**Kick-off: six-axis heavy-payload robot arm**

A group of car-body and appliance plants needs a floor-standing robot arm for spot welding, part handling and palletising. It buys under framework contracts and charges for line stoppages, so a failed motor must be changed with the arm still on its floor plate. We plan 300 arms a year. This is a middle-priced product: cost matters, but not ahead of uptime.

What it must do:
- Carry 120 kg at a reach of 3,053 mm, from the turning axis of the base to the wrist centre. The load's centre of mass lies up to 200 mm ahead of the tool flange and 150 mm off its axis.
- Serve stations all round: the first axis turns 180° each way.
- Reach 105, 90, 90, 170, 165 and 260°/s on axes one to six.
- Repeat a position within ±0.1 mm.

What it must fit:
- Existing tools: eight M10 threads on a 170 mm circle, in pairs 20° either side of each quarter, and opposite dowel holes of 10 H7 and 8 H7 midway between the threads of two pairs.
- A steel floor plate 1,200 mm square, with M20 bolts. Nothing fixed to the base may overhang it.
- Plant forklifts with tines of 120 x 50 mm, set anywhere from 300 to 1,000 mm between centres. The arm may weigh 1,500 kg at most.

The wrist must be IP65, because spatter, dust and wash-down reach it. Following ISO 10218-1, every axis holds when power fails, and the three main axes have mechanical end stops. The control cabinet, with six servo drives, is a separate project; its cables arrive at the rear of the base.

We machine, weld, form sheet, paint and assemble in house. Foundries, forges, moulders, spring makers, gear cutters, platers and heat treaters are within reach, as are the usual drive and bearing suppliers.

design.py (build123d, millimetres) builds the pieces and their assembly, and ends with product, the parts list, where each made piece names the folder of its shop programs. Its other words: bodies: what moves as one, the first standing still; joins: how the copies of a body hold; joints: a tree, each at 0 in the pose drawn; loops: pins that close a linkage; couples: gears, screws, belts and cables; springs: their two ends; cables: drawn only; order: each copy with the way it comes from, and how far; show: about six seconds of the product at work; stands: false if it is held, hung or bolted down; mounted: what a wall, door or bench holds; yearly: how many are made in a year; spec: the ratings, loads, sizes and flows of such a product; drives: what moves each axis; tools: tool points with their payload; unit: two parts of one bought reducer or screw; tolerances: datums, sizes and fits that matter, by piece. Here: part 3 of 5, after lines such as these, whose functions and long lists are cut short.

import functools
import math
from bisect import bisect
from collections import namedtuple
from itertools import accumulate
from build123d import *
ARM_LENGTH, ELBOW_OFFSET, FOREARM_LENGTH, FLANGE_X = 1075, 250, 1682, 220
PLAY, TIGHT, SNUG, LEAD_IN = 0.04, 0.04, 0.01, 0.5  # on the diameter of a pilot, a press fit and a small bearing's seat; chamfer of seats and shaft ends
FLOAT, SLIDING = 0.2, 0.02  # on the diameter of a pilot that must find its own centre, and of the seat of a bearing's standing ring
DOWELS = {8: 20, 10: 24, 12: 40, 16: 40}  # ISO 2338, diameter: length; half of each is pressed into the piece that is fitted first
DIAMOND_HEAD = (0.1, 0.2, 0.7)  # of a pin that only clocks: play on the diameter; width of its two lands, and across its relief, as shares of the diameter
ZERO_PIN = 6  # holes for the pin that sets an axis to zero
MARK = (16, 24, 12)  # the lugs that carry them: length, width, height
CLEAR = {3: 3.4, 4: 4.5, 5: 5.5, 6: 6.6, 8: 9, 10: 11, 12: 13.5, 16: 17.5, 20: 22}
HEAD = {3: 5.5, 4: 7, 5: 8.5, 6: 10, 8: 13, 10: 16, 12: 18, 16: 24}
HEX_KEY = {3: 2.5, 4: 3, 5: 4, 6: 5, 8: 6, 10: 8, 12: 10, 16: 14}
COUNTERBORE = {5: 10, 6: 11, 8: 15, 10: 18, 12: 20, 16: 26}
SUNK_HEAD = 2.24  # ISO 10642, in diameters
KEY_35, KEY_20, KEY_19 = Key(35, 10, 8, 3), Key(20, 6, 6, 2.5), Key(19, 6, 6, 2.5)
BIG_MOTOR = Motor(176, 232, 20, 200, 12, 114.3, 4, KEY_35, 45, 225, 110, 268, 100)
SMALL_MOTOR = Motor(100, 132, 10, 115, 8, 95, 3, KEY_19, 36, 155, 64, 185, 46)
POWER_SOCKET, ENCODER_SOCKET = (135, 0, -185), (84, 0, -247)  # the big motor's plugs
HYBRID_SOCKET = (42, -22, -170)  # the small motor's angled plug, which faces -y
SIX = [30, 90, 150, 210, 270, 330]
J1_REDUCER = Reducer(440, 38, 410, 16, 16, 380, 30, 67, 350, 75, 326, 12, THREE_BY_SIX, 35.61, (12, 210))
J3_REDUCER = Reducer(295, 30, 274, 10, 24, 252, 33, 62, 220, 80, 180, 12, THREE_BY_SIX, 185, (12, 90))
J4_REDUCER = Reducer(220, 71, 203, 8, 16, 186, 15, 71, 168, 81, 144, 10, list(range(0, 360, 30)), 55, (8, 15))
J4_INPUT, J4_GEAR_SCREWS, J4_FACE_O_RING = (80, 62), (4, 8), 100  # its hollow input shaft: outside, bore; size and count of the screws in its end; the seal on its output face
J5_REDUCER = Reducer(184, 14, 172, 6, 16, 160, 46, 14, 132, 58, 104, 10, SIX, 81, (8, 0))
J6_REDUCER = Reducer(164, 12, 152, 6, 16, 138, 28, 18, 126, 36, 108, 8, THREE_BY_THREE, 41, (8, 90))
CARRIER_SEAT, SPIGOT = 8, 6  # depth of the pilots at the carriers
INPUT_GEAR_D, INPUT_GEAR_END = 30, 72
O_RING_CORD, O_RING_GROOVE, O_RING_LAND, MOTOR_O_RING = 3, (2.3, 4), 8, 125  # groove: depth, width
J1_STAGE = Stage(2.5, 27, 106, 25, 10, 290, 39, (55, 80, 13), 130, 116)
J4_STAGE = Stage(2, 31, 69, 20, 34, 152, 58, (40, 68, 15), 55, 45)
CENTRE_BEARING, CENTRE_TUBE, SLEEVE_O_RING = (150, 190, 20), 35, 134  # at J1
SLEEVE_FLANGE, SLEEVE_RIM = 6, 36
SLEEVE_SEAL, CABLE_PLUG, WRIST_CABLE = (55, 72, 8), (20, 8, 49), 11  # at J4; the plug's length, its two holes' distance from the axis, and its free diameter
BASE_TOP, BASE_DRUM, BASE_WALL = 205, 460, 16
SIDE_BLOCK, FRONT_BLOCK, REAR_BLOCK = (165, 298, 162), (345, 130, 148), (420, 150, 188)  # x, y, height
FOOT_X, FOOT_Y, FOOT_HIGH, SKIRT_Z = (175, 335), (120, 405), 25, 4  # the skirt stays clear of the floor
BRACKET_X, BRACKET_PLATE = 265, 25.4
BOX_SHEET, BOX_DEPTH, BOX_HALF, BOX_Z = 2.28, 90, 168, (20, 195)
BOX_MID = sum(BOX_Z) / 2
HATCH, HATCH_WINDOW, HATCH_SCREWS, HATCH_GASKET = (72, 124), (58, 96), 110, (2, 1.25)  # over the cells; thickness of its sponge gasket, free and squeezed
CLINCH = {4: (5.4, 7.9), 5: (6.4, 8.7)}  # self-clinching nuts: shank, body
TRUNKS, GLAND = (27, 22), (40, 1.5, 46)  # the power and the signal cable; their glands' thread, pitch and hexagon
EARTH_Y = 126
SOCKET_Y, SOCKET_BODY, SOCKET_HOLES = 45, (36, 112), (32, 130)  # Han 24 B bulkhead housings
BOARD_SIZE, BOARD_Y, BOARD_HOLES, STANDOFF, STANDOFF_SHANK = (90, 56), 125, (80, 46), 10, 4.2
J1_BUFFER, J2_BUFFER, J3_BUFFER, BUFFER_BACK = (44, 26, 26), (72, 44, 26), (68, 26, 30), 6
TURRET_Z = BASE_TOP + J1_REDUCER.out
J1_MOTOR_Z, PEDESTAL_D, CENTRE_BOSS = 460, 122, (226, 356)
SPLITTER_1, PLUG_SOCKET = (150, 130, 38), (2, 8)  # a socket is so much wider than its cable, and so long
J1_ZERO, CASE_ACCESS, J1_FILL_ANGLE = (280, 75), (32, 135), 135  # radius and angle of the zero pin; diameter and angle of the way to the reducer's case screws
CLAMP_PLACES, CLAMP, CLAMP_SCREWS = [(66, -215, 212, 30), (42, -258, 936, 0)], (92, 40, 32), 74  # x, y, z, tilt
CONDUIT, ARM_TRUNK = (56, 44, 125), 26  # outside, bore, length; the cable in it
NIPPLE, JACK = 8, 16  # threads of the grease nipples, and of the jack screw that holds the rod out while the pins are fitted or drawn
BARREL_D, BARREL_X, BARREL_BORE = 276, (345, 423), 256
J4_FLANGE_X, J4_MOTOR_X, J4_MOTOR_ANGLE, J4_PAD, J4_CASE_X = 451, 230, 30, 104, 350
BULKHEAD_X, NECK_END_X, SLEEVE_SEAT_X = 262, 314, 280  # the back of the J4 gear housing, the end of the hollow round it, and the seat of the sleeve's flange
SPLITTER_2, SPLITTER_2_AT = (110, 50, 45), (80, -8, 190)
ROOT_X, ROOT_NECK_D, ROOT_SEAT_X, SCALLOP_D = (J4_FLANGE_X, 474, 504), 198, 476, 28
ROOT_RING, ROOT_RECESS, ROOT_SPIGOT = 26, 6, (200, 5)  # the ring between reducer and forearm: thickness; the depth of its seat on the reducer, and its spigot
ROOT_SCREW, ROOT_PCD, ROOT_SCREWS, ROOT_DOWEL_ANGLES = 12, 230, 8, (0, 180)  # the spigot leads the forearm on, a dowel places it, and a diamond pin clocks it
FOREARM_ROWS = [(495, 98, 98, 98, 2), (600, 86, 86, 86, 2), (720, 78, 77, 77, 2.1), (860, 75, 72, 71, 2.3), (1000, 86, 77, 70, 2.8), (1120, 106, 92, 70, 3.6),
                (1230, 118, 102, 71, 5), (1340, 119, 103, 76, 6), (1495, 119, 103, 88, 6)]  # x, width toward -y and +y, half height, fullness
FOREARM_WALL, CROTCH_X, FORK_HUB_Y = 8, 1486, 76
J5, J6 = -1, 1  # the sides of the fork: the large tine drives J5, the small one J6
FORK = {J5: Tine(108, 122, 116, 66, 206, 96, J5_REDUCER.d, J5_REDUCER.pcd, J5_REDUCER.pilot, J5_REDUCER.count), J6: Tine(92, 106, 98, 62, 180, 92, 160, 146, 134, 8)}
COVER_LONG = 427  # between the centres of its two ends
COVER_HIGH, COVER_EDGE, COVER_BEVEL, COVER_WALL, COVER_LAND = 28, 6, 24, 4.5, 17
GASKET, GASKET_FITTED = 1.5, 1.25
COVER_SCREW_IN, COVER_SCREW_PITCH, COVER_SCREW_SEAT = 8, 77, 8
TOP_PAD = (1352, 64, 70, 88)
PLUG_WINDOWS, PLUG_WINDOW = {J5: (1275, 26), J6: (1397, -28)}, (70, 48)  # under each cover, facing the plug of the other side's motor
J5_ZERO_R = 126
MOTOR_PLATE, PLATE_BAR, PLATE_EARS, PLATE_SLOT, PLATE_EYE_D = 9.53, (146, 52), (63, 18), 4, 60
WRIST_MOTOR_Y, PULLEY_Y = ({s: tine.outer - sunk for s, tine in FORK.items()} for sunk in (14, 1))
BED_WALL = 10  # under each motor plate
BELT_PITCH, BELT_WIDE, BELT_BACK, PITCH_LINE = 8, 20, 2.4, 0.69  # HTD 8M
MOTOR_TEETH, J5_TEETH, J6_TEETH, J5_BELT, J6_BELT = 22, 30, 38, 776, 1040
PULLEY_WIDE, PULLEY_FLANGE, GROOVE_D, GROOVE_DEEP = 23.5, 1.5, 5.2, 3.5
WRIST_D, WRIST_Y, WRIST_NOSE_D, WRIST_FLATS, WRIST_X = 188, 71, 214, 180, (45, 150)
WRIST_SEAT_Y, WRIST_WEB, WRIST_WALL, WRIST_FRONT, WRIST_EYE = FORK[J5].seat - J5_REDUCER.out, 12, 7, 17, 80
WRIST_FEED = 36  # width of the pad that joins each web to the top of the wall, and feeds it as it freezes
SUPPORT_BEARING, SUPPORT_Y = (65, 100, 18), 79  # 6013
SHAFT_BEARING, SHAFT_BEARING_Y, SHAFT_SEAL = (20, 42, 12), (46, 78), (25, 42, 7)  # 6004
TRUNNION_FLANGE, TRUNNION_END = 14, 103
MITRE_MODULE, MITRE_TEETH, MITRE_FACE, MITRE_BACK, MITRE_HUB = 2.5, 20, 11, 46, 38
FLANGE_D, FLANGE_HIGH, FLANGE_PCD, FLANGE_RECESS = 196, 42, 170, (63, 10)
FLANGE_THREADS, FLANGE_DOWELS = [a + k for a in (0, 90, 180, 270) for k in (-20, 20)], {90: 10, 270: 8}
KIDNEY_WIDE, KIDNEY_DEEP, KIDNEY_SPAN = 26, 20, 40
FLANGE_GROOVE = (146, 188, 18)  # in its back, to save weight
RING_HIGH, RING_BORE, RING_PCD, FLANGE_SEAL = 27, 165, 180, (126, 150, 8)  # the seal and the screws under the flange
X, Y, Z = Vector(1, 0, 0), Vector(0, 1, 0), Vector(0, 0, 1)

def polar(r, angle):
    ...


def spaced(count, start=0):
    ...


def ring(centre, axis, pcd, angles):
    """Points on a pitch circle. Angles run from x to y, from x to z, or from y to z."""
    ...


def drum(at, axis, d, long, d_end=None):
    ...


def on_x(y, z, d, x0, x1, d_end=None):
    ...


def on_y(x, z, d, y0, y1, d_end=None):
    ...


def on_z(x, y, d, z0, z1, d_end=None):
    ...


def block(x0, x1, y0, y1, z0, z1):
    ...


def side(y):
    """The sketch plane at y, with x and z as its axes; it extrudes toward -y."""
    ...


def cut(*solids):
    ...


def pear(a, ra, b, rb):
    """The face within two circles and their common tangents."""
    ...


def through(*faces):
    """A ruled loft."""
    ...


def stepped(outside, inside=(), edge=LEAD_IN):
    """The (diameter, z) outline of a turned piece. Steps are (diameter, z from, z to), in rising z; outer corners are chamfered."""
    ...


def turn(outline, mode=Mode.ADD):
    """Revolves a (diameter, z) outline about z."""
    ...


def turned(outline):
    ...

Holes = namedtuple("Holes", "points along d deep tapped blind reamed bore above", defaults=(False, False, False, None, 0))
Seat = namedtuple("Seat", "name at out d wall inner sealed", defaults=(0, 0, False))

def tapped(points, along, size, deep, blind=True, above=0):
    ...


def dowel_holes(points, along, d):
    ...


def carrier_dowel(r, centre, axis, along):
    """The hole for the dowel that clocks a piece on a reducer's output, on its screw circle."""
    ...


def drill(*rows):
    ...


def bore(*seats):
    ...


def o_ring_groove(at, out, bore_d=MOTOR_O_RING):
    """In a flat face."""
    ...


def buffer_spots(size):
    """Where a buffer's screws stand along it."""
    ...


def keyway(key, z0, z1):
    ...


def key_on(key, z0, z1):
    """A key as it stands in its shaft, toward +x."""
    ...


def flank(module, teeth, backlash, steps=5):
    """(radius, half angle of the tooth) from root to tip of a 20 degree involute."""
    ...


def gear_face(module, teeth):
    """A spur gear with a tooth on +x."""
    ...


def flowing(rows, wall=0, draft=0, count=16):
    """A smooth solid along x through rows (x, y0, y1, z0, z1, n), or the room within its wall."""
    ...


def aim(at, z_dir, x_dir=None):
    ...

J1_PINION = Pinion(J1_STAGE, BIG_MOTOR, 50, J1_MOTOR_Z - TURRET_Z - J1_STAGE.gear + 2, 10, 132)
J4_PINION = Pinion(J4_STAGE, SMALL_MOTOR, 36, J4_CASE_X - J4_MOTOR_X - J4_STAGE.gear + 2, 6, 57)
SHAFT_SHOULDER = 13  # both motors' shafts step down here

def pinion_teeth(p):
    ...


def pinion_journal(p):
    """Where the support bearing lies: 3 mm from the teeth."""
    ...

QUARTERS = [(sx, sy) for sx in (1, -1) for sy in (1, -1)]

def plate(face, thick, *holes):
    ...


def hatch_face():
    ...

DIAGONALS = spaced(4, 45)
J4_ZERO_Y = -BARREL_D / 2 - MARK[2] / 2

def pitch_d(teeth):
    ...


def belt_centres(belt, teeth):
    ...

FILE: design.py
WRIST_MOTORS = {J5: FOREARM_LENGTH - belt_centres(J5_BELT, J5_TEETH), J6: FOREARM_LENGTH - belt_centres(J6_BELT, J6_TEETH)}  # side: x


def cover_face(s, inset=0, x=0):
    return pear((x, 0), FORK[s].r - inset, (x - COVER_LONG, 0), FORK[s].tail - inset)


def cover_screws(s):
    """Six along each side, two round the nose and two round the tail."""
    nose, tail = FORK[s].r - COVER_SCREW_IN, FORK[s].tail - COVER_SCREW_IN
    slant = math.degrees(math.asin((nose - tail) / COVER_LONG))
    first, step = Vector(*polar(nose, 90 + slant)), Vector(*polar(COVER_SCREW_PITCH, 180 + slant))
    half = [Vector(*polar(nose, 30)), *(first + step * k for k in range(6)), Vector(-COVER_LONG, 0) + Vector(*polar(tail, 125))]
    return [(p.X, way * p.Y) for way in (1, -1) for p in half]


ROOT_HOLES = Holes(ring((ROOT_SEAT_X, 0, 0), X, ROOT_PCD, spaced(ROOT_SCREWS, 22.5)), -X, CLEAR[ROOT_SCREW], ROOT_SEAT_X - ROOT_X[0], bore=(SCALLOP_D, 0), above=32)
FORK_COVER_HOLES = {s: tapped([(FOREARM_LENGTH + x, s * t.outer, z) for x, z in cover_screws(s)], -s * Y, 5, 9) for s, t in FORK.items()}
FORK_HUB_HOLES = {s: tapped(ring((FOREARM_LENGTH, s * t.seat, 0), Y, t.pcd, spaced(t.screws, 180 / t.screws)), -s * Y, 6, t.seat - FORK_HUB_Y - 6) for s, t in FORK.items()}
PLATE_HOLES = {s: tapped([(x + u * PLATE_EARS[0], s * WRIST_MOTOR_Y[s], v * PLATE_EARS[1]) for u, v in QUARTERS], -s * Y, 6, 13) for s, x in WRIST_MOTORS.items()}
ROOT_DOWELS = dowel_holes(ring((ROOT_X[0], 0, 0), X, ROOT_PCD, ROOT_DOWEL_ANGLES), X, 10)
ROOT_MARK_X, J5_MARK_Y = ROOT_X[0] + 1, (2 - FORK[J5].outer, -FORK[J5].inner)
FOREARM_ZERO_HOLES = [Holes([(ROOT_MARK_X, J4_ZERO_Y, 0)], X, ZERO_PIN, MARK[0], reamed=True), Holes([(FOREARM_LENGTH + J5_ZERO_R, J5_MARK_Y[0], 0)], Y, ZERO_PIN, J5_MARK_Y[1] - J5_MARK_Y[0], reamed=True)]
FOREARM_HOLES = [ROOT_HOLES, ROOT_DOWELS, *FOREARM_ZERO_HOLES, *FORK_COVER_HOLES.values(), *FORK_HUB_HOLES.values(), *PLATE_HOLES.values()]
FOREARM_SEATS = [*(Seat("Flange pocket", (FOREARM_LENGTH, s * t.seat, 0), s * Y, t.flange + 2, t.outer - t.seat, t.pilot) for s, t in FORK.items()),
                 *(Seat("Hub pilot", (FOREARM_LENGTH, s * FORK_HUB_Y, 0), s * Y, t.pilot, t.seat - FORK_HUB_Y, t.pilot, s == J5) for s, t in FORK.items())]


def forearm_skin(wall=0, draft=0):
    return flowing([(x, -near, far, -high, high, n) for x, near, far, high, n in FOREARM_ROWS], wall, draft)


def motor_bed_face(s):
    """The slot in which the ears of a motor plate slide to tension the belt."""
    with BuildSketch(side(s * WRIST_MOTOR_Y[s])) as face:
        with Locations((WRIST_MOTORS[s], 0)):
            RectangleRounded(PLATE_BAR[0] + PLATE_SLOT, PLATE_BAR[1] + 2, 9)
    return face.sketch.face()


def forearm_room():
    """The hollow, with a window for each wrist motor and one for its plug."""
    with BuildPart() as room:
        add(forearm_skin(FOREARM_WALL))
        add(block(ROOT_X[2], CROTCH_X - FOREARM_WALL - 3, *(s * (y - BED_WALL) for s, y in WRIST_MOTOR_Y.items()), -100, 100), mode=Mode.INTERSECT)
        add(on_x(0, 0, ROOT_NECK_D - 26, ROOT_X[0], ROOT_X[2] + 12, ROOT_NECK_D - 32))
        add(on_x(0, 0, ROOT_SPIGOT[0] + 3, ROOT_X[0], ROOT_X[0] + ROOT_SPIGOT[1] + 2))
        for s, x in WRIST_MOTORS.items():
            with BuildSketch(side(s * FORK[s].outer)):
                with Locations((x, 0)):
                    RectangleRounded(SMALL_MOTOR.square + 8, SMALL_MOTOR.square + 4, 10)
            extrude(amount=s * 60)
            with BuildSketch(side(s * FORK[s].outer)):
                with Locations(PLUG_WINDOWS[s]):
                    RectangleRounded(*PLUG_WINDOW, 14)
            extrude(amount=s * 40)
    return room.part


def fork_gap():
    with BuildPart() as gap:
        with BuildSketch():
            with Locations((CROTCH_X + 200, (FORK[J6].inner - FORK[J5].inner) / 2)):
                RectangleRounded(400, FORK[J5].inner + FORK[J6].inner, 12)
        extrude(amount=FORK[J5].r + 30, both=True)
        for s, tine in FORK.items():
            cut(on_y(FOREARM_LENGTH, 0, tine.hub, s * FORK_HUB_Y, s * tine.inner, tine.hub + 2))
    return gap.part


def forearm_body():
    with BuildPart() as forearm:
        add(forearm_skin(draft=1.5))
        root = [(0, ROOT_X[0]), (BARREL_D, ROOT_X[0]), (BARREL_D, ROOT_X[1]), (ROOT_NECK_D + 4, ROOT_X[2]), (ROOT_NECK_D - 14, ROOT_X[2] + 6), (0, ROOT_X[2] + 6)]
        revolve(Face(Wire.make_polygon([(x, 0, d / 2) for d, x in root])), Axis.X)
        add(block(ROOT_MARK_X, ROOT_MARK_X + MARK[0], -BARREL_D / 2 - MARK[2], 4 - BARREL_D / 2, -MARK[1] / 2, MARK[1] / 2))
        for s, tine in FORK.items():
            add(through(side(0) * cover_face(J5, -2, FOREARM_LENGTH), side(s * tine.outer) * cover_face(s, 0, FOREARM_LENGTH)))
        add(block(FOREARM_LENGTH + FORK[J5].r - 4, FOREARM_LENGTH + J5_ZERO_R + MARK[0] / 2, *J5_MARK_Y, -MARK[1] / 2, MARK[1] / 2))
        with BuildSketch(Plane.XY.offset(TOP_PAD[3])):
            with Locations((TOP_PAD[0], 0)):
                RectangleRounded(*TOP_PAD[1:3], 8)
        extrude(amount=-15)
        add([fork_gap(), forearm_room()], mode=Mode.SUBTRACT)
    return forearm.part


def make_forearm():
    with BuildPart() as forearm:
        add(forearm_body())
        for s, tine in FORK.items():
            extrude(motor_bed_face(s), tine.outer - WRIST_MOTOR_Y[s], dir=s * Y, mode=Mode.SUBTRACT)
        bore(*FOREARM_SEATS)
        drill(*FOREARM_HOLES)
    return forearm.part


# The root ring lies on J4, with the forearm's face at z = 0.
RING_SEAT_Z = ROOT_RECESS - ROOT_RING
ROOT_RING_OUTLINE = stepped([(BARREL_D, -ROOT_RING, 0), (ROOT_SPIGOT[0], 0, ROOT_SPIGOT[1])],
                            [(J4_REDUCER.carrier, -ROOT_RING, RING_SEAT_Z), (J4_STAGE.sleeve + 3, RING_SEAT_Z, ROOT_SPIGOT[1] - SLEEVE_SEAL[2]), (SLEEVE_SEAL[1], ROOT_SPIGOT[1] - SLEEVE_SEAL[2], ROOT_SPIGOT[1])])
ROOT_RING_SCREWS = Holes(ring((0, 0, ROOT_SPIGOT[1]), Z, J4_REDUCER.out_pcd, J4_REDUCER.out_angles), -Z, CLEAR[J4_REDUCER.out_screw], ROOT_SPIGOT[1] - RING_SEAT_Z)
J4_DOWEL = carrier_dowel(J4_REDUCER, (0, 0, RING_SEAT_Z), Z, Z)
ROOT_RING_HOLES = [ROOT_RING_SCREWS, J4_DOWEL, tapped(ring((0, 0, 0), Z, ROOT_PCD, spaced(ROOT_SCREWS, 22.5)), -Z, ROOT_SCREW, ROOT_RING, blind=False),
                   dowel_holes(ring((0, 0, 0), Z, ROOT_PCD, ROOT_DOWEL_ANGLES), -Z, ROOT_DOWELS.d)]


def make_root_ring():
    with BuildPart() as root_ring:
        turn(ROOT_RING_OUTLINE)
        drill(*ROOT_RING_HOLES)
    return root_ring.part


def cover_holes(s):
    return Holes([(x, y, COVER_SCREW_SEAT) for x, y in cover_screws(s)], -Z, CLEAR[5], COVER_SCREW_SEAT, bore=(COUNTERBORE[5] + 1, 0), above=COVER_HIGH - COVER_SCREW_SEAT)


def cover_room(s):
    with BuildPart() as room:
        for z, inset in ((0, COVER_LAND), (COVER_HIGH / 2, COVER_LAND + 0.6), (COVER_HIGH - COVER_WALL, COVER_BEVEL + 3)):
            with BuildSketch(Plane.XY.offset(z)):
                add(cover_face(s, inset))
        loft(ruled=True)
    return room.part


def cover_body(s):
    with BuildPart() as shell:
        for z, inset in ((0, 0), (COVER_EDGE, 0.3), (COVER_HIGH, COVER_BEVEL)):
            with BuildSketch(Plane.XY.offset(z)):
                add(cover_face(s, inset))
        loft(ruled=True)
        cut(cover_room(s))
    return shell.part


def cover(s):
    with BuildPart() as shell:
        add(cover_body(s))
        drill(cover_holes(s))
    return shell.part


def make_j5_cover():
    return cover(J5)


def make_j6_cover():
    return cover(J6)


def gasket_face(s):
    with BuildSketch() as face:
        add(cover_face(s, 0.5))
        add(cover_face(s, COVER_LAND - 3), mode=Mode.SUBTRACT)
        with Locations(cover_screws(s)):
            Circle(CLEAR[5] / 2, mode=Mode.SUBTRACT)
    return face.sketch.face()


def make_j5_gasket():
    return plate(gasket_face(J5), GASKET)


def make_j6_gasket():
    return plate(gasket_face(J6), GASKET)


MOTOR_PLATE_HOLES = tapped(ring((0, 0, MOTOR_PLATE), Z, SMALL_MOTOR.pcd, DIAGONALS), -Z, SMALL_MOTOR.screw, MOTOR_PLATE, blind=False)
PLATE_SEAT = Seat("Motor pilot", (0, 0, SMALL_MOTOR.pilot_high + 0.5), -Z, SMALL_MOTOR.pilot, SMALL_MOTOR.pilot_high + 0.5, PLATE_EYE_D)


def motor_plate_blank():
    with BuildSketch() as face:
        Rectangle(SMALL_MOTOR.square, SMALL_MOTOR.square)
        Rectangle(*PLATE_BAR)
        fillet(face.vertices(), 8)
        Circle(PLATE_EYE_D / 2, mode=Mode.SUBTRACT)
        with GridLocations(2 * PLATE_EARS[0], 2 * PLATE_EARS[1], 2, 2):
            SlotCenterToCenter(PLATE_SLOT, 7, mode=Mode.SUBTRACT)
    return face.sketch.face()


def make_motor_plate():
    with BuildPart() as slide:
        add(plate(motor_plate_blank(), MOTOR_PLATE, MOTOR_PLATE_HOLES))
        bore(PLATE_SEAT)
    return slide.part


def pulley_d(teeth):
    return round(pitch_d(teeth) - 2 * PITCH_LINE, 2)


def pulley_outline(teeth):
    return stepped([(pulley_d(teeth) + 7, 0, PULLEY_FLANGE), (pulley_d(teeth), PULLEY_FLANGE, PULLEY_WIDE)], [(KEY_19.shaft, 0, PULLEY_WIDE)], 0.4)


def pulley_lock(teeth):
    """The set screw's thread, in the groove opposite the key."""
    return tapped([(-pulley_d(teeth) / 2, 0, PULLEY_WIDE / 2)], X, 5, pulley_d(teeth) / 2 - 8, blind=False)


def pulley(teeth):
    with BuildPart() as wheel:
        turn(pulley_outline(teeth))
        with BuildSketch(Plane.XY.offset(PULLEY_FLANGE)):
            with PolarLocations(pulley_d(teeth) / 2 - GROOVE_DEEP + GROOVE_D / 2 + 2, teeth):
                SlotCenterToCenter(4, GROOVE_D)
        extrude(amount=PULLEY_WIDE, mode=Mode.SUBTRACT)
        cut(keyway(KEY_19, 0, PULLEY_WIDE))
        drill(pulley_lock(teeth))
    return wheel.part


def make_motor_pulley():
    return pulley(MOTOR_TEETH)


def make_j5_pulley():
    return pulley(J5_TEETH)


def make_j6_pulley():
    return pulley(J6_TEETH)


# ======== Wrist
WRIST_SIDE_HOLES = {s: tapped(ring((0, s * WRIST_SEAT_Y, 0), Y, J5_REDUCER.out_pcd, J5_REDUCER.out_angles), -s * Y, J5_REDUCER.out_screw, WRIST_WEB, blind=False) for s in (1, -1)}
J6_CASE_HOLES = tapped(ring((WRIST_X[1], 0, 0), X, J6_REDUCER.pcd, spaced(J6_REDUCER.count, 11.25)), -X, J6_REDUCER.screw, 11)
RING_HOLES = tapped(ring((WRIST_X[1], 0, 0), X, RING_PCD, SIX), -X, 5, 11)
WRIST_GREASE = [tapped([(0, 0, s * (WRIST_D / 2 + 6))], -s * Z, 10, WRIST_WALL + 7, blind=False) for s in (1, -1)]  # fill and drain
J5_DOWEL = carrier_dowel(J5_REDUCER, (0, J5 * WRIST_SEAT_Y, 0), Y, -J5 * Y)._replace(deep=WRIST_WEB, blind=False)
WRIST_MARK_Y = J5_MARK_Y[1] + 5
WRIST_HOLES = [*WRIST_SIDE_HOLES.values(), J6_CASE_HOLES, RING_HOLES, *WRIST_GREASE, J5_DOWEL,
               Holes([(J5_ZERO_R, WRIST_MARK_Y, 0)], Y, ZERO_PIN, 10, blind=True, reamed=True)]
WRIST_SEATS = [*(Seat("Carrier seat", (0, s * WRIST_SEAT_Y, 0), s * Y, J5_REDUCER.carrier, CARRIER_SEAT, WRIST_EYE) for s in (1, -1)),
               Seat("J6 reducer pilot", (WRIST_X[1] - WRIST_FRONT, 0, 0), X, J6_REDUCER.pilot, WRIST_FRONT, J6_REDUCER.pilot, True)]


def wrist_nose(wall=0):
    """The nose, or the room within its wall."""
    back, front = WRIST_X[0] + wall, WRIST_X[1] - WRIST_FRONT * bool(wall)
    steps = [(WRIST_D - 24, back), (WRIST_NOSE_D - 4, back + 16), (WRIST_NOSE_D, back + 30), (WRIST_NOSE_D, front - 2), (WRIST_NOSE_D - 4, front)]
    with BuildPart() as nose:
        revolve(Face(Wire.make_polygon([(back, 0, 0), *((x, d / 2 - wall, 0) for d, x in steps), (front, 0, 0)])), Axis.X)
        add(block(0, front, wall - WRIST_FLATS / 2, WRIST_FLATS / 2 - wall, -WRIST_NOSE_D, WRIST_NOSE_D), mode=Mode.INTERSECT)
        for s in (1, -1):
            cut(on_y(0, 0, FORK[J5].hub + 10 + 2 * wall, s * (WRIST_Y - wall), s * 120, FORK[J5].hub + 14 + 2 * wall))
    return nose.part


def wrist_body():
    gears = WRIST_SEAT_Y - WRIST_WEB
    with BuildPart() as wrist:
        add([wrist_nose(), on_y(0, 0, WRIST_D, -WRIST_Y, WRIST_Y), *(drum(row.points[0], row.along, 22, 10, 26) for row in WRIST_GREASE)])
        add(block(J5_ZERO_R - MARK[0] / 2, J5_ZERO_R + MARK[0] / 2, WRIST_MARK_Y, 1 - WRIST_FLATS / 2, -MARK[1] / 2, MARK[1] / 2))
        for s in (1, -1):
            cut(on_y(0, 0, WRIST_D - 2 * WRIST_WALL - 2, s * (WRIST_SEAT_Y - 3), s * WRIST_Y, WRIST_D - 2 * WRIST_WALL)
                - on_y(0, 0, J5_REDUCER.carrier + 2 * WRIST_WALL + 1, s * (WRIST_SEAT_Y - 3), s * (WRIST_SEAT_Y + CARRIER_SEAT), J5_REDUCER.carrier + 2 * WRIST_WALL)
                - block(-WRIST_FEED / 2, WRIST_FEED / 2, 0, s * (WRIST_SEAT_Y + CARRIER_SEAT), 0, WRIST_D / 2))
        # Rooms of the mitre gears and behind the J6 reducer
        room = on_y(0, 0, WRIST_D - 2 * WRIST_WALL, -gears, gears)
        cut(room.fillet(5, room.edges().filter_by(GeomType.CIRCLE)), on_y(0, 0, WRIST_EYE, -WRIST_Y, WRIST_Y))
        add(wrist_nose(WRIST_WALL) - [on_y(0, 0, WRIST_D, s * (gears - 5), s * WRIST_Y) for s in (1, -1)], mode=Mode.SUBTRACT)
        cut(on_x(0, 0, 56, 0, WRIST_D / 2 + 2))
    return wrist.part


def make_wrist_body():
    with BuildPart() as wrist:
        add(wrist_body())
        bore(*WRIST_SEATS)
        drill(*WRIST_HOLES)
    return wrist.part


# The next three pieces lie on J5, and their z is the distance from the wrist's middle
SHAFT_SEAT_Y = (SHAFT_BEARING_Y[0] + SHAFT_BEARING[2], SHAFT_BEARING_Y[1])
TRUNNION_OUTLINE = stepped([(J5_REDUCER.carrier - PLAY, WRIST_SEAT_Y, WRIST_SEAT_Y + TRUNNION_FLANGE), (SUPPORT_BEARING[0] + 9, WRIST_SEAT_Y + TRUNNION_FLANGE, SUPPORT_Y), (SUPPORT_BEARING[0] + SNUG, SUPPORT_Y, TRUNNION_END)],
                           [(SHAFT_BEARING[1] - SNUG, WRIST_SEAT_Y, SHAFT_SEAT_Y[0]), (SHAFT_BEARING[1] - 5, *SHAFT_SEAT_Y), (SHAFT_BEARING[1] - SNUG, SHAFT_SEAT_Y[1], TRUNNION_END)])
TRUNNION_HOLES = Holes(ring((0, 0, WRIST_SEAT_Y + TRUNNION_FLANGE), Z, J5_REDUCER.out_pcd, J5_REDUCER.out_angles), -Z, CLEAR[J5_REDUCER.out_screw], TRUNNION_FLANGE)
SUPPORT_END, HOUSING_END = SUPPORT_Y + SUPPORT_BEARING[2] + 0.5, FORK[J6].outer - 2  # the reducer alone places the wrist along J5
HOUSING_OUTLINE = stepped([(FORK[J6].pilot - FLOAT, SUPPORT_Y - 2, FORK[J6].seat), (FORK[J6].flange, FORK[J6].seat, HOUSING_END)],
                          [(SUPPORT_BEARING[1] - TIGHT, SUPPORT_Y - 2, SUPPORT_END), (SUPPORT_BEARING[1] - 10, SUPPORT_END, HOUSING_END)])
HOUSING_HOLES = Holes(ring((0, 0, HOUSING_END), Z, FORK[J6].pcd, spaced(FORK[J6].screws, 22.5)), -Z, CLEAR[6], HOUSING_END - FORK[J6].seat, bore=(COUNTERBORE[6], 4.5))
COLLAR_Y, MITRE_START = SHAFT_BEARING_Y[1] + SHAFT_BEARING[2], 20
CROSS_SHAFT_OUTLINE = stepped([(KEY_20.shaft - PLAY / 2, MITRE_START, MITRE_BACK - 1), (SHAFT_BEARING[0] + SNUG, MITRE_BACK - 1, COLLAR_Y), (SHAFT_SEAL[0], COLLAR_Y, PULLEY_Y[J6]),
                               (KEY_19.shaft - PLAY / 2, PULLEY_Y[J6], PULLEY_Y[J6] + PULLEY_WIDE)])
KEY_LONG = 16
KEY_SEATS = [(KEY_20, MITRE_START + 9.5), (KEY_19, PULLEY_Y[J6] + PULLEY_WIDE / 2)]


def make_wrist_trunnion():
    with BuildPart() as trunnion:
        turn(TRUNNION_OUTLINE)
        drill(TRUNNION_HOLES)
    return trunnion.part


def make_bearing_housing():
    with BuildPart() as housing:
        turn(HOUSING_OUTLINE)
        drill(HOUSING_HOLES)
    return housing.part


def key_plane(key, z):
    return Plane((key.shaft / 2 + key.proud - key.height, 0, z), x_dir=Z, z_dir=X)


def make_cross_shaft():
    with BuildPart() as shaft:
        turn(CROSS_SHAFT_OUTLINE)
        for key, z in KEY_SEATS:
            with BuildSketch(key_plane(key, z)):
                SlotOverall(KEY_LONG, key.width)
            extrude(amount=key.height, mode=Mode.SUBTRACT)
    return shaft.part


RING_LIP = RING_HIGH - FLANGE_SEAL[2]
RING_OUTLINE = stepped([(FLANGE_D - 2, 0, RING_HIGH)], [(RING_BORE, 0, RING_LIP), (FLANGE_SEAL[1], RING_LIP, RING_HIGH)])
RING_OWN_HOLES = Holes(ring((0, 0, RING_HIGH), Z, RING_PCD, SIX), -Z, CLEAR[5], RING_HIGH, bore=(9.5, 6))
FLANGE_OUTLINE = stepped([(FLANGE_D, 0, FLANGE_HIGH)], [(J6_REDUCER.carrier, 0, CARRIER_SEAT), (0, CARRIER_SEAT, FLANGE_HIGH - FLANGE_RECESS[1]), (FLANGE_RECESS[0], FLANGE_HIGH - FLANGE_RECESS[1], FLANGE_HIGH)], 1)
FLANGE_SCREWS = Holes(ring((0, 0, FLANGE_HIGH - KIDNEY_DEEP), Z, J6_REDUCER.out_pcd, J6_REDUCER.out_angles), -Z, CLEAR[J6_REDUCER.out_screw], FLANGE_HIGH - KIDNEY_DEEP - CARRIER_SEAT)
J6_DOWEL = carrier_dowel(J6_REDUCER, (0, 0, CARRIER_SEAT), Z, Z)
# At J6's zero a two-pin gauge enters a hole in the rim of the flange and one in the rim of the ring.
FLANGE_ZERO, RING_ZERO = (Holes([(-d / 2, 0, z)], X, ZERO_PIN, 6, blind=True, reamed=True) for d, z in ((FLANGE_D, FLANGE_GROOVE[2] + 8), (FLANGE_D - 2, RING_HIGH / 2)))
FLANGE_HOLES = [FLANGE_SCREWS, tapped(ring((0, 0, FLANGE_HIGH), Z, FLANGE_PCD, FLANGE_THREADS), -Z, 10, FLANGE_HIGH - FLANGE_GROOVE[2], blind=False), J6_DOWEL, FLANGE_ZERO,
                *(Holes(ring((0, 0, FLANGE_HIGH), Z, FLANGE_PCD, [angle]), -Z, d, 14, blind=True, reamed=True) for angle, d in FLANGE_DOWELS.items())]


def make_seal_ring():
    with BuildPart() as seal_ring:
        turn(RING_OUTLINE)
        drill(RING_OWN_HOLES, RING_ZERO)
    return seal_ring.part


def kidney_face(angle):
    with BuildSketch() as face:
        Circle(J6_REDUCER.out_pcd / 2 + KIDNEY_WIDE / 2 + 4)
        Circle(J6_REDUCER.out_pcd / 2 - KIDNEY_WIDE / 2 + 2, mode=Mode.SUBTRACT)
        Polygon((0, 0), polar(150, angle - KIDNEY_SPAN / 2 - 11), polar(150, angle + KIDNEY_SPAN / 2 + 11), align=None, mode=Mode.INTERSECT)
        fillet(face.vertices(), 7)
    return face.sketch.face()


def make_tool_flange():
    with BuildPart() as flange:
        turn(FLANGE_OUTLINE)
        cut(tube(*FLANGE_GROOVE))
        for angle in J6_REDUCER.out_angles[1::3]:
            extrude(kidney_face(angle).moved(Pos(0, 0, FLANGE_HIGH)), KIDNEY_DEEP, dir=-Z, mode=Mode.SUBTRACT)
        drill(*FLANGE_HOLES)
    return flange.part


# ======== Gears and cable sleeves of J1 and J4
def pinion_outline(p):
    teeth, journal, floor, d = pinion_teeth(p), pinion_journal(p), p.motor.shaft + 6, p.stage.support[0]
    return stepped([(p.hub, SHAFT_SHOULDER, journal[0]), (d + 2 * SNUG, *journal), (d + 5, journal[1], teeth[0]), (p.stage.module * (p.stage.pinion + 2), *teeth)],
                   [(p.motor.key.shaft, SHAFT_SHOULDER, floor), (CLEAR[p.screw], floor, p.screw_seat), (COUNTERBORE[p.screw], p.screw_seat, p.end)])


def pinion(p):
    with BuildPart() as gear:
        turn(pinion_outline(p))
        with BuildSketch(Plane.XY.offset(pinion_teeth(p)[0])):
            Circle(p.stage.module * p.stage.pinion)
            add(gear_face(p.stage.module, p.stage.pinion), mode=Mode.SUBTRACT)
        extrude(amount=p.stage.face + 4, mode=Mode.SUBTRACT)
        cut(keyway(p.motor.key, SHAFT_SHOULDER, p.motor.shaft))
    return gear.part


def make_j1_pinion():
    return pinion(J1_PINION)


def make_j4_pinion():
    return pinion(J4_PINION)


# The J4 centre gear sits on the end of the reducer's input shaft, which lies at z = 0.
GEAR_SPIGOT, GEAR_WEB, GEAR_RECESS_D = 4, 8, 110
GEAR_Z = (-GEAR_SPIGOT, J4_STAGE.face - GEAR_SPIGOT)
J4_GEAR_OUTLINE = stepped([(J4_STAGE.module * (J4_STAGE.wheel + 2), *GEAR_Z)], [(J4_INPUT[0], GEAR_Z[0], 0), (J4_INPUT[1], 0, GEAR_WEB), (GEAR_RECESS_D, GEAR_WEB, GEAR_Z[1])])
J4_GEAR_HOLES = Holes(ring((0, 0, GEAR_WEB), Z, sum(J4_INPUT) / 2, spaced(J4_GEAR_SCREWS[1])), -Z, CLEAR[J4_GEAR_SCREWS[0]], GEAR_WEB)


def make_j4_centre_gear():
    with BuildPart() as gear:
        turn(J4_GEAR_OUTLINE)
        with BuildSketch(Plane.XY.offset(GEAR_Z[0])):
            Circle(J4_STAGE.module * J4_STAGE.wheel)
            add(gear_face(J4_STAGE.module, J4_STAGE.wheel), mode=Mode.SUBTRACT)
        extrude(amount=J4_STAGE.face, mode=Mode.SUBTRACT)
        drill(J4_GEAR_HOLES)
    return gear.part


J1_CARRIER_LONG = J1_REDUCER.out + J1_REDUCER.back
J1_SLEEVE_LONG = CENTRE_BOSS[1] - TURRET_Z + J1_CARRIER_LONG - 1
J1_SLEEVE_OUTLINE = stepped([(J1_STAGE.sleeve + SLEEVE_RIM, -SLEEVE_FLANGE, 0), (J1_STAGE.sleeve - 0.1, 0, J1_SLEEVE_LONG)], [(J1_STAGE.sleeve_bore, -SLEEVE_FLANGE, J1_SLEEVE_LONG)], 1.2)
# The J4 sleeve stands still in the elbow; its z runs toward the elbow. The root ring's lip seal runs on its front end, and a plug seals the cables in its rear end.
J4_SLEEVE_Z = (SLEEVE_SEAT_X - J4_FLANGE_X - ROOT_SPIGOT[1] - 4, SLEEVE_SEAT_X - BULKHEAD_X + 2)
J4_SLEEVE_OUTLINE = stepped([(J4_STAGE.sleeve, J4_SLEEVE_Z[0], -SLEEVE_FLANGE), (J4_STAGE.sleeve + SLEEVE_RIM, -SLEEVE_FLANGE, 0), (J4_STAGE.sleeve - 0.1, 0, J4_SLEEVE_Z[1])],
                            [(J4_STAGE.sleeve_bore, *J4_SLEEVE_Z)], 1.5)


def sleeve_holes(stage):
    return Holes(ring((0, 0, -SLEEVE_FLANGE), Z, stage.sleeve + SLEEVE_RIM - 13, spaced(4)), Z, CLEAR[5], SLEEVE_FLANGE)


def sleeve(stage, outline):
    with BuildPart() as tube:
        turn(outline)
        drill(sleeve_holes(stage))
    return tube.part


def make_j1_sleeve():
    return sleeve(J1_STAGE, J1_SLEEVE_OUTLINE)


def make_j4_sleeve():
    return sleeve(J4_STAGE, J4_SLEEVE_OUTLINE)


# ======== Bought parts
@functools.cache
def cap_screw(d, long):
    with BuildPart() as screw:
        turn([(0, -long), (0.85 * d, -long), (d, 0.075 * d - long), (d, 0), (HEAD[d], 0), (HEAD[d], 0.9 * d), (HEAD[d] - 0.2 * d, d), (0, d)])
        with BuildSketch(Plane.XY.offset(d)):
            RegularPolygon(HEX_KEY[d] / 2, 6, major_radius=False)
        extrude(amount=-0.55 * d, mode=Mode.SUBTRACT)
    return screw.part


@functools.cache
def sunk_screw(d, long):
    with BuildPart() as screw:
        turn([(0, -long), (0.8 * d, -long), (d, 0.1 * d - long), (d, (1 - SUNK_HEAD) * d / 2), (SUNK_HEAD * d, 0), (0, 0)])
        with BuildSketch():
            RegularPolygon(d / 3, 6, major_radius=False)
        extrude(amount=-0.44 * d, mode=Mode.SUBTRACT)
    return screw.part


@functools.cache
def button_screw(d, long):
    with BuildPart() as screw:
        turn([(0, -long), (0.8 * d, -long), (d, 0.1 * d - long), (d, 0), (1.75 * d, 0), (1.75 * d, 0.1 * d), (1.4 * d, 0.38 * d), (0.9 * d, 0.55 * d), (0, 0.55 * d)])
        with BuildSketch(Plane.XY.offset(0.55 * d)):
            RegularPolygon(d / 3, 6, major_radius=False)
        extrude(amount=-0.35 * d, mode=Mode.SUBTRACT)
    return screw.part


@functools.cache
def set_screw(d, long):
    with BuildPart() as screw:
        turn([(0, -long), (0.7 * d, -long), (d, 0.15 * d - long), (d, 0), (0, 0)])
        with BuildSketch():
            RegularPolygon(d / 4, 6, major_radius=False)
        extrude(amount=-0.4 * d, mode=Mode.SUBTRACT)
    return screw.part


@functools.cache
def tube(bore_d, outside, long):
    return turned([(bore_d, 0), (outside, 0), (outside, long), (bore_d, long)])


def race_d(bearing):
    """Where the two rings part."""
    return bearing[0] + 0.32 * (bearing[1] - bearing[0])


def race_steps(bearing, play):
    """The balls or rollers count with the inner ring, as a band that runs in the outer ring's groove."""
    d, (_, outside, wide) = race_d(bearing) + 2 * play, bearing
    edge = wide / 4 - play
    return [(d, 0, wide)] if bearing is SHAFT_BEARING else [(d, 0, edge), ((d + outside) / 2 + play, edge, wide - edge), (d, wide - edge, wide)]


def inner_ring(bearing):
    return turned(stepped(race_steps(bearing, 0), [(bearing[0], 0, bearing[2])], 0))


def outer_ring(bearing):
    return turned(stepped([(bearing[1], 0, bearing[2])], race_steps(bearing, 0.05), 0))


def o_ring(bore_d):
    with BuildPart() as seal:
        Torus((bore_d + O_RING_CORD) / 2, O_RING_CORD / 2)
    return seal.part


def groove_d(r):
    return r.pilot - 2 * O_RING_GROOVE[0]

@functools.cache
def grease_plug():
    with BuildPart() as plug:
        turn([(0, -9), (9, -9), (10, -8.5), (10, 0), (14, 0), (14, 3), (0, 3)])
        with BuildSketch(Plane.XY.offset(3)):
            RegularPolygon(2.5, 6, major_radius=False)
        extrude(amount=-5, mode=Mode.SUBTRACT)
    return plug.part


@functools.cache
def grease_nipple():
    with BuildPart() as nipple:
        turn([(0, -5.5), (NIPPLE, -5.5), (NIPPLE, 3), (4.5, 4), (4.5, 6), (6.5, 7.2), (6.5, 8), (4, 9.5), (0, 9.5)])
        with BuildSketch():
            RegularPolygon(4.5, 6, major_radius=False)
        extrude(amount=3)
    return nipple.part


def breather():
    with BuildPart() as plug:
        turn([(0, -8), (JACK, -8), (JACK, 5), (JACK - 3, 7), (0, 7)])
        with BuildSketch():
            RegularPolygon(9.5, 6, major_radius=False)
        extrude(amount=5)
    return plug.part


def cable_plug():
    with BuildPart() as plug:
        with BuildSketch():
            Circle(CABLE_PLUG[2] / 2)
            with GridLocations(2 * CABLE_PLUG[1], 0, 2, 1):
                Circle(WRIST_CABLE / 2, mode=Mode.SUBTRACT)
        extrude(amount=-CABLE_PLUG[0])
        chamfer(plug.edges().filter_by(GeomType.CIRCLE).group_by(SortBy.RADIUS)[-1], 3)
    return plug.part


def diamond_pin(d):
    """The shank stands on z = 0; the lands of the head face along x."""
    head, land, across, half = d - DIAMOND_HEAD[0], d * DIAMOND_HEAD[1], d * DIAMOND_HEAD[2], DOWELS[d] / 2
    with BuildPart() as pin:
        with BuildSketch(Plane.XY.offset(half)):
            Polygon((head / 2, -land / 2), (head / 2, land / 2), (0, across / 2), (-head / 2, land / 2), (-head / 2, -land / 2), (0, -across / 2), align=None)
        extrude(amount=half)
        turn([(0, half), (head, half), (head, 2 * half - 2), (head - 2, 2 * half), (0, 2 * half)], Mode.INTERSECT)
        add(on_z(0, 0, d + 2 * SNUG, 0, half))
    return pin.part


def shaft_key():
    with BuildPart() as key:
        with BuildSketch():
            SlotOverall(KEY_LONG - 0.1, KEY_19.width - PLAY / 2)
        extrude(amount=KEY_19.height)
    return key.part


def motor_rooms(m):
    """Where the winding, the brake and the encoder lie, as z from and to."""
    return (-0.7 * m.body, -m.flange - 10), (8 - m.body, -0.7 * m.body - 6), (6 - m.length, -m.body - 6)


@functools.cache
def motor_case(m):
    stack, brake, encoder = motor_rooms(m)
    with BuildPart() as case:
        with BuildSketch():
            Rectangle(m.square, m.square)
            Circle(m.corner / 2, mode=Mode.INTERSECT)
        extrude(amount=-m.body)
        relief = m.pcd * math.sqrt(0.5) - HEAD[m.screw] - 8
        with BuildSketch(Plane.XY.offset(-m.flange)):
            with GridLocations(relief + m.square, relief + m.square, 2, 2):
                RectangleRounded(m.square, m.square, m.screw, mode=Mode.ADD)
        extrude(amount=-m.body, mode=Mode.SUBTRACT)
        add(on_z(0, 0, m.pilot - PLAY, 0, m.pilot_high))
        if m is BIG_MOTOR:
            with BuildSketch(Plane.XY.offset(-m.body)):
                RectangleRounded(m.cap, m.cap, 14)
            extrude(amount=m.body - m.length)
            for (x, _, z), d in ((POWER_SOCKET, 38), (ENCODER_SOCKET, 22)):
                add(drum((x, 0, z), -X, d, x - m.cap / 2 + 4))
            add(block(m.square / 2 - 1, m.square / 2 + 12, -26, 26, POWER_SOCKET[2] - 26, POWER_SOCKET[2] + 26))
        else:
            add(on_z(0, 0, m.cap, -m.body, -m.length))
            x, y, z = HYBRID_SOCKET
            add(block(m.cap / 2 - 3, x + 8, y, 10, z - 9, z + 9))
        cut(on_z(0, 0, m.key.shaft + 5.4, m.pilot_high, encoder[0]), on_z(0, 0, m.rotor + 1, *stack), on_z(0, 0, m.square * 0.72, *brake), on_z(0, 0, m.cap - 14, *encoder))
        drill(Holes(ring((0, 0, 0), Z, m.pcd, DIAGONALS), -Z, CLEAR[m.screw], m.flange))
    return case.part


def shaft_end_thread(m):
    return tapped([(0, 0, m.shaft)], -Z, (J1_PINION if m is BIG_MOTOR else J4_PINION).screw, m.key.shaft - 2)


@functools.cache
def motor_rotor(m):
    stack, _, encoder = motor_rooms(m)
    with BuildPart() as rotor:
        journal = m.key.shaft + 5
        turn(stepped([(journal, encoder[0] + 1, stack[0] + 1), (m.rotor, stack[0] + 1, stack[1] - 1), (journal, stack[1] - 1, SHAFT_SHOULDER), (m.key.shaft - PLAY / 2, SHAFT_SHOULDER, m.shaft)]))
        add(key_on(m.key, SHAFT_SHOULDER + 3, m.shaft - 3))
        drill(shaft_end_thread(m))
    return rotor.part


def motor_insert(m, k):
    """The brake (1) or the encoder (2), from its own z = 0."""
    z0, z1 = motor_rooms(m)[k]
    return tube(m.key.shaft + 5.4, m.square * 0.72 if k == 1 else m.cap - 14, z1 - z0)


def case_holes(r):
    angles = spaced(r.count, 180 / r.count)
    if r is J3_REDUCER:
        return tapped(ring((0, 0, 0), Z, r.pcd, angles), Z, r.screw, r.flange, blind=False)
    return Holes(ring((0, 0, r.flange), Z, r.pcd, angles), -Z, CLEAR[r.screw], r.flange, bore=(HEAD[r.screw] + 1, r.screw + 1) if r is J4_REDUCER else None)


# J1 is filled at the foot of its case, with the plug on the turret's deck out.
J1_FILL = tapped([(*polar(J1_REDUCER.d / 2, J1_FILL_ANGLE), J1_REDUCER.flange / 2)], Vector(*polar(-1, J1_FILL_ANGLE)), 10, (J1_REDUCER.d - J1_REDUCER.carrier) / 2 - 3, blind=False)


def main_bearing(r, z0, z1, play=0):
    """The band round a carrier that runs in its case."""
    return turned(stepped([(r.carrier + 8 + 4 * play, min(z0, z1) - play, max(z0, z1) + play)], [(r.carrier - 1, min(z0, z1) - play, max(z0, z1) + play)], 0))


def reducer_case(r):
    pilot, wide = r.pilot - PLAY, O_RING_GROOVE[1]
    groove = [(pilot, -r.back, -O_RING_LAND - wide), (groove_d(r), -O_RING_LAND - wide, -O_RING_LAND), (pilot, -O_RING_LAND, 0)]
    with BuildPart() as case:
        nose = [(r.d if r is J1_REDUCER else r.pilot, r.flange, r.nose)] if r.nose > r.flange else []
        turn(stepped([*groove, (r.d, 0, r.flange), *nose], [(r.carrier + 0.6, -r.back, r.nose)], 0))
        if r is J1_REDUCER:  # a notch for each screw head
            with BuildSketch(Plane.XY.offset(r.flange)):
                with PolarLocations(r.pcd / 2 + 15, r.count, 11.25):
                    RectangleRounded(58, 30, 12)
            extrude(amount=r.nose, mode=Mode.SUBTRACT)
            drill(J1_FILL)
        if r is J6_REDUCER:  # the housing of the input shaft's bearings
            turn(stepped([(52, MITRE_BACK + 1 - WRIST_X[1], -48), (110, -48, -r.back - 3), (pilot - 10, -r.back - 3, -r.back)], [(28.6, MITRE_BACK + 1 - WRIST_X[1], -r.back)]))
        cut(main_bearing(r, 5, r.flange - 2, 0.05))
        drill(case_holes(r))
    return case.part


def carrier_threads(r):
    return tapped(ring((0, 0, r.out), Z, r.out_pcd, r.out_angles), -Z, r.out_screw, 2 * r.out_screw + 2)


def dowel_seat(r, face):
    """The other half of a dowel's hole, in a carrier whose face lies at that z."""
    return carrier_dowel(r, (0, 0, face), Z, -Z)._replace(deep=DOWELS[r.dowel[0]] / 2)


def solid_carrier(r):
    """The output of J2, J3 and J6; the large ones show their three crank gears at the back."""
    with BuildPart() as carrier:
        turn(stepped([(r.carrier - PLAY, 0.5 - r.back, r.out)], [(44 if r is not J6_REDUCER else 28.6, 0.5 - r.back, r.out - 12), (r.out_pcd - 3 * r.out_screw, r.out - 12, r.out)]))
        if r is not J6_REDUCER:
            centres = 0.28 * r.carrier
            for x, y in (polar(centres, a) for a in (90, 210, 330)):
                add([on_z(x, y, 2 * centres - INPUT_GEAR_D - 1, -r.back - 14, -r.back - 2), on_z(x, y, 26, -r.back - 16, 1 - r.back)])
        add(main_bearing(r, 5, r.flange - 2))
        drill(carrier_threads(r), dowel_seat(r, r.out))
    return carrier.part


def bolt_holes(r, long, sunk):
    return Holes(ring((0, 0, -long), Z, r.out_pcd, r.out_angles), Z, CLEAR[r.out_screw], long, bore=(COUNTERBORE[r.out_screw], sunk))


J1_BOLTS, J5_BOLTS = bolt_holes(J1_REDUCER, J1_CARRIER_LONG, 16), bolt_holes(J5_REDUCER, 74, 10)
J1_SLEEVE_THREADS = tapped([(p.X, p.Y, -J1_CARRIER_LONG) for p in sleeve_holes(J1_STAGE).points], Z, 5, 12)


def j1_carrier():
    """Its output face lies at z = 0."""
    r, stage = J1_REDUCER, J1_STAGE
    with BuildPart() as carrier:
        turn(stepped([(r.carrier, -J1_CARRIER_LONG, 0), (stage.room - PLAY, 0, SPIGOT)], [(stage.sleeve + 0.2, -J1_CARRIER_LONG, 0), (stage.room - 14, 0, SPIGOT)]))
        add(main_bearing(r, 5 - r.out, r.flange - 2 - r.out))
        cut(on_z(0, 0, CENTRE_BEARING[0] + 0.6, -CENTRE_TUBE - 1, 0))
        o_ring_groove((0, 0, -J1_CARRIER_LONG), -Z, SLEEVE_O_RING)
        drill(J1_BOLTS, J1_SLEEVE_THREADS, dowel_seat(r, 0))
    return carrier.part


def j1_centre_gear():
    with BuildPart() as gear:
        stage, d, end = J1_STAGE, CENTRE_BEARING[0], J1_STAGE.room_deep + CENTRE_BEARING[2]
        turn(stepped([(d, -CENTRE_TUBE, stage.gear), (d + 6, stage.gear, stage.room_deep), (d, stage.room_deep, end)], [(stage.sleeve + 4, -CENTRE_TUBE, end)]))
        with BuildSketch(Plane.XY.offset(stage.gear)):
            add(gear_face(stage.module, stage.wheel))
            Circle(d / 2, mode=Mode.SUBTRACT)
        extrude(amount=stage.face)
    return gear.part


def j4_carrier():
    r = J4_REDUCER
    with BuildPart() as carrier:
        turn(stepped([(r.carrier - PLAY, 0.5 - r.back, r.out)], [(J4_INPUT[0] + 0.6, 0.5 - r.back, 20), (J4_INPUT[0] + 16.6, 20, 50), (J4_INPUT[0] + 0.6, 50, r.out - 6), (J4_INPUT[1], r.out - 6, r.out)]))
        add(main_bearing(r, 5, r.flange - 2))
        o_ring_groove((0, 0, r.out), Z, J4_FACE_O_RING)
        drill(carrier_threads(r), dowel_seat(r, r.out))
    return carrier.part


J4_INPUT_END = -J4_STAGE.gear - GEAR_SPIGOT
J4_INPUT_THREADS = tapped([(p.X, p.Y, J4_INPUT_END) for p in J4_GEAR_HOLES.points], Z, J4_GEAR_SCREWS[0], 11)


def j4_input():
    """Hollow, with its crank in the middle."""
    d, end = J4_INPUT[0] - PLAY / 2, J4_REDUCER.out - 7
    with BuildPart() as shaft:
        turn(stepped([(d, J4_INPUT_END, 20.1), (d + 16, 20.1, 49.9), (d, 49.9, end)], [(J4_INPUT[1], J4_INPUT_END, end)]))
        drill(J4_INPUT_THREADS)
    return shaft.part


def j5_carrier():
    with BuildPart() as carrier:
        turn(stepped([(J5_REDUCER.carrier - PLAY, -J5_BOLTS.deep, 0)], [(30.6, -J5_BOLTS.deep, -52), (48.6, -52, -22), (30.6, -22, -10), (0, -10, 0)]))
        add(main_bearing(J5_REDUCER, -5 - J5_REDUCER.out, 2 - J5_REDUCER.flange - J5_REDUCER.out))
        drill(J5_BOLTS, dowel_seat(J5_REDUCER, 0))
    return carrier.part


def input_shaft(key, seat, *journals):
    """The input of a wrist reducer, along z from the wrist's middle."""
    with BuildPart() as shaft:
        turn(stepped(sorted([(key.shaft - PLAY / 2, *seat), *journals], key=lambda step: step[1])))
        add(key_on(key, seat[0] + 3, seat[1] - 3))
    return shaft.part


def j5_input():
    crank = WRIST_SEAT_Y + 22.1, WRIST_SEAT_Y + 51.9
    return input_shaft(KEY_19, (PULLEY_Y[J5], PULLEY_Y[J5] + PULLEY_WIDE), (30, WRIST_SEAT_Y + 11, crank[0]), (48, *crank), (30, crank[1], PULLEY_Y[J5]))


@functools.cache
def input_gear():
    with BuildPart() as gear:
        floor = BIG_MOTOR.shaft + 2
        turn(stepped([(J1_PINION.hub, SHAFT_SHOULDER, floor + 7), (INPUT_GEAR_D, floor + 7, INPUT_GEAR_END)], [(KEY_35.shaft, SHAFT_SHOULDER, floor), (CLEAR[10], floor, INPUT_GEAR_END)]))
        cut(keyway(KEY_35, SHAFT_SHOULDER, BIG_MOTOR.shaft))
    return gear.part


MITRE_LOCK = tapped([(-MITRE_HUB / 2, 0, 34.5)], X, 5, MITRE_HUB / 2 - 8, blind=False)


def mitre_gear():
    """A stock mitre gear, with its cone's apex at the origin and a tooth on +x."""
    r, lean = MITRE_MODULE * MITRE_TEETH / 2, math.sqrt(0.5)
    cone, root = r / lean, 1.25 * MITRE_MODULE * lean
    toe = 1 - MITRE_FACE / cone
    half = [polar(radius, angle) for radius, angle in flank(MITRE_MODULE, MITRE_TEETH / lean, 0.45, 4)]
    half = [(half[0][0] - 0.8, half[0][1]), *half[1:]]
    heel = [Vector(r + (u - cone) * lean, v, r - (u - cone) * lean) for u, v in half + [(u, -v) for u, v in half[::-1]]]
    tooth = Solid.make_loft([Wire.make_polygon(heel), Wire.make_polygon([p * toe for p in heel])], ruled=True)
    with BuildPart() as gear:
        low, high = toe - 0.01, 1.01
        turn([(KEY_20.shaft, MITRE_START), (2 * (r - root) * low - 3, MITRE_START), (2 * (r - root) * low, (r + root) * low), (2 * (r - root) * high, (r + root) * high), (MITRE_HUB, 31),
              (MITRE_HUB, MITRE_BACK - 1), (26, MITRE_BACK - 1), (26, MITRE_BACK), (KEY_20.shaft, MITRE_BACK)])
        with PolarLocations(0, MITRE_TEETH):
            add(tooth)
        cut(keyway(KEY_20, 0, MITRE_BACK))
        drill(MITRE_LOCK)
    return gear.part


def belt(teeth, centres):
    with BuildPart() as band:
        with BuildSketch():
            for grow, mode in ((BELT_BACK, Mode.ADD), (0, Mode.SUBTRACT)):
                add(pear((0, 0), pulley_d(teeth) / 2 + grow, (-centres, 0), pulley_d(MOTOR_TEETH) / 2 + grow), mode=mode)
        extrude(amount=BELT_WIDE)
    return band.part


@functools.cache
def buffer_pad(size):
    head = SUNK_HEAD * 6 + 1
    with BuildPart() as pad:
        Box(*size, align=(Align.CENTER, Align.CENTER, Align.MIN))
        with Locations([(x, 0) for x in buffer_spots(size)]):
            add(turned([(0, 0), (CLEAR[6], 0), (CLEAR[6], BUFFER_BACK - (head - 1 - CLEAR[6]) / 2), (head, BUFFER_BACK + 0.5), (head, size[2]), (0, size[2])]), mode=Mode.SUBTRACT)
    return pad.part


def conduit():
    """Corrugated; plain where the clamp holds it, and there its insert grips the cable."""
    d, bore_d, long = CONDUIT
    ribs = [[(d - 4, z), (d, z + 1.5), (d, z + 4.5), (d - 4, z + 6)] for z in (*range(-CLAMP[1] // 2 - 27, -CLAMP[1] // 2, 7), *range(CLAMP[1] // 2, long - 53, 7))]
    outside = [p for rib in ribs for p in rib]
    grip = [(bore_d, CLAMP[1] / 2), (ARM_TRUNK, CLAMP[1] / 2 - 4), (ARM_TRUNK, 4 - CLAMP[1] / 2), (bore_d, -CLAMP[1] / 2)]
    return turned([(bore_d, outside[0][1]), *outside, (bore_d, outside[-1][1]), *grip])


# The sockets of the two junction boxes, by what they feed: where each stands on its box, the way it faces, and its cable's diameter
TURRET_SOCKETS = {name: ((x, s * SPLITTER_1[1] / 2, SPLITTER_1[2] / 2), s * Y, d)
                  for name, x, s, d in (("J1 power", -48, 1, 14), ("J1 encoder", -64, 1, 7), ("J2 power", 60, 1, 14), ("J2 encoder", 44, 1, 7), ("arm", 25, -1, ARM_TRUNK))}
ELBOW_SOCKETS = {"arm": ((5, -10, SPLITTER_2[2]), Z, ARM_TRUNK), "J3 power": ((-41, SPLITTER_2[1] / 2, 32), Y, 14), "J3 encoder": ((-26, SPLITTER_2[1] / 2, 32), Y, 7),
                 "J4": ((-33, -10, SPLITTER_2[2]), Z, WRIST_CABLE), "J5": ((SPLITTER_2[0] / 2, 12, 30), X, WRIST_CABLE), "J6": ((SPLITTER_2[0] / 2, -6, 30), X, WRIST_CABLE)}


def splitter(size, holes, at, sockets):
    with BuildPart() as box:
        with BuildSketch():
            RectangleRounded(*size[:2], 6)
        extrude(amount=size[2])
        add([drum(p, way, d + PLUG_SOCKET[0], PLUG_SOCKET[1]) for p, way, d in sockets.values()])
        drill(Holes([(p[0] - at[0], p[1] - at[1], size[2]) for p in holes.points], -Z, CLEAR[6], size[2], bore=(COUNTERBORE[6], size[2] - 12)))
    return box.part


SOCKET_FLANGE, SOCKET_OUT, SOCKET_IN = 4, 22, 18


def bulkhead_socket():
    with BuildPart() as socket:
        with BuildSketch():
            RectangleRounded(SOCKET_HOLES[0] + 11, SOCKET_HOLES[1] + 10, 4)
            with GridLocations(*SOCKET_HOLES, 2, 2):
                Circle(CLEAR[4] / 2, mode=Mode.SUBTRACT)
        extrude(amount=-SOCKET_FLANGE)
        with BuildSketch(Plane.XY.offset(SOCKET_IN)):
            RectangleRounded(*SOCKET_BODY, 3)
        extrude(amount=-SOCKET_IN - SOCKET_OUT)
        with BuildSketch(Plane.XY.offset(-SOCKET_OUT)):
            RectangleRounded(SOCKET_BODY[0] - 6, SOCKET_BODY[1] - 6, 2)
        extrude(amount=12, mode=Mode.SUBTRACT)
    return socket.part


@functools.cache
def clinch_nut(d):
    shank, body = CLINCH[d]
    return turned([(d, -0.9), (shank, -0.9), (shank, 0), (body, 0), (body, 2), (d, 2)])


GLAND_THREAD, GLAND_NUT = 10, 5


def gland(cable_d):
    """It stands on z = 0, with its thread toward -z."""
    with BuildPart() as body:
        turn([(0, -GLAND_THREAD), (GLAND[0], -GLAND_THREAD), (GLAND[0], 32), (GLAND[0] - 8, 38), (0, 38)])
        for z, high in ((0, 6), (14, 14)):
            with BuildSketch(Plane.XY.offset(z)):
                RegularPolygon(GLAND[2] / 2, 6, major_radius=False)
            extrude(amount=high)
        cut(on_z(0, 0, cable_d, -GLAND_THREAD, 38))
    return body.part


def nut(d, flats, high):
    with BuildPart() as hexagon:
        with BuildSketch():
            RegularPolygon(flats / 2, 6, major_radius=False)
            Circle(d / 2, mode=Mode.SUBTRACT)
        extrude(amount=high)
    return hexagon.part


def ring_lug():
    with BuildPart() as lug:
        with BuildSketch():
            Circle(6)
            Rectangle(12, 6, align=(Align.MIN, Align.CENTER))
            Circle(3.2, mode=Mode.SUBTRACT)
        extrude(amount=1)
        add(on_x(0, 3.2, 6.2, 10, 19))
    return lug.part


def standoff():
    return turned([(3, 0), (STANDOFF_SHANK, 0), (STANDOFF_SHANK, STANDOFF), (3, STANDOFF)])


def hatch_gasket():
    """As it lies squeezed under the hatch."""
    with BuildPart() as seal:
        with BuildSketch():
            add(hatch_face())
            RectangleRounded(*HATCH_WINDOW, 6, mode=Mode.SUBTRACT)
        extrude(amount=HATCH_GASKET[1])
    return seal.part


# ======== Where the units stand
def at_side(frame, s, x, y, z=0, x_dir=X):
    """On the side s of a link, y from its middle, facing outward."""
    return frame * aim((x, s * y, z), s * Y, x_dir)


BOX_AT = aim((-REAR_BLOCK[0], 0, BOX_MID), -X, -Y)
LID_AT = aim((-REAR_BLOCK[0] - BOX_DEPTH - BOX_SHEET, 0, BOX_MID), X, Y)
GLANDS = [BOX_AT * aim((-y, 0, 0), -Z, X) for y in (SOCKET_Y, -SOCKET_Y)]  # their bodies lie in the base, which leaves the box free for the wiring
EARTH_AT = BOX_AT * Pos(-EARTH_Y, 0, BOX_SHEET)
BOARD_AT = BOX_AT * Pos(BOARD_Y, 0, STANDOFF) * Rot(0, 0, 90)
BRACKETS = [Pos(sx * BRACKET_X, 0, FOOT_HIGH) * Rot(0, 0, 90 - 90 * sy) for sx, sy in QUARTERS]
O_RING_AT = Pos(0, 0, -O_RING_LAND - O_RING_GROOVE[1] / 2)
J1_CASE, J1_CARRIER = Pos(0, 0, BASE_TOP), Pos(0, 0, TURRET_Z)
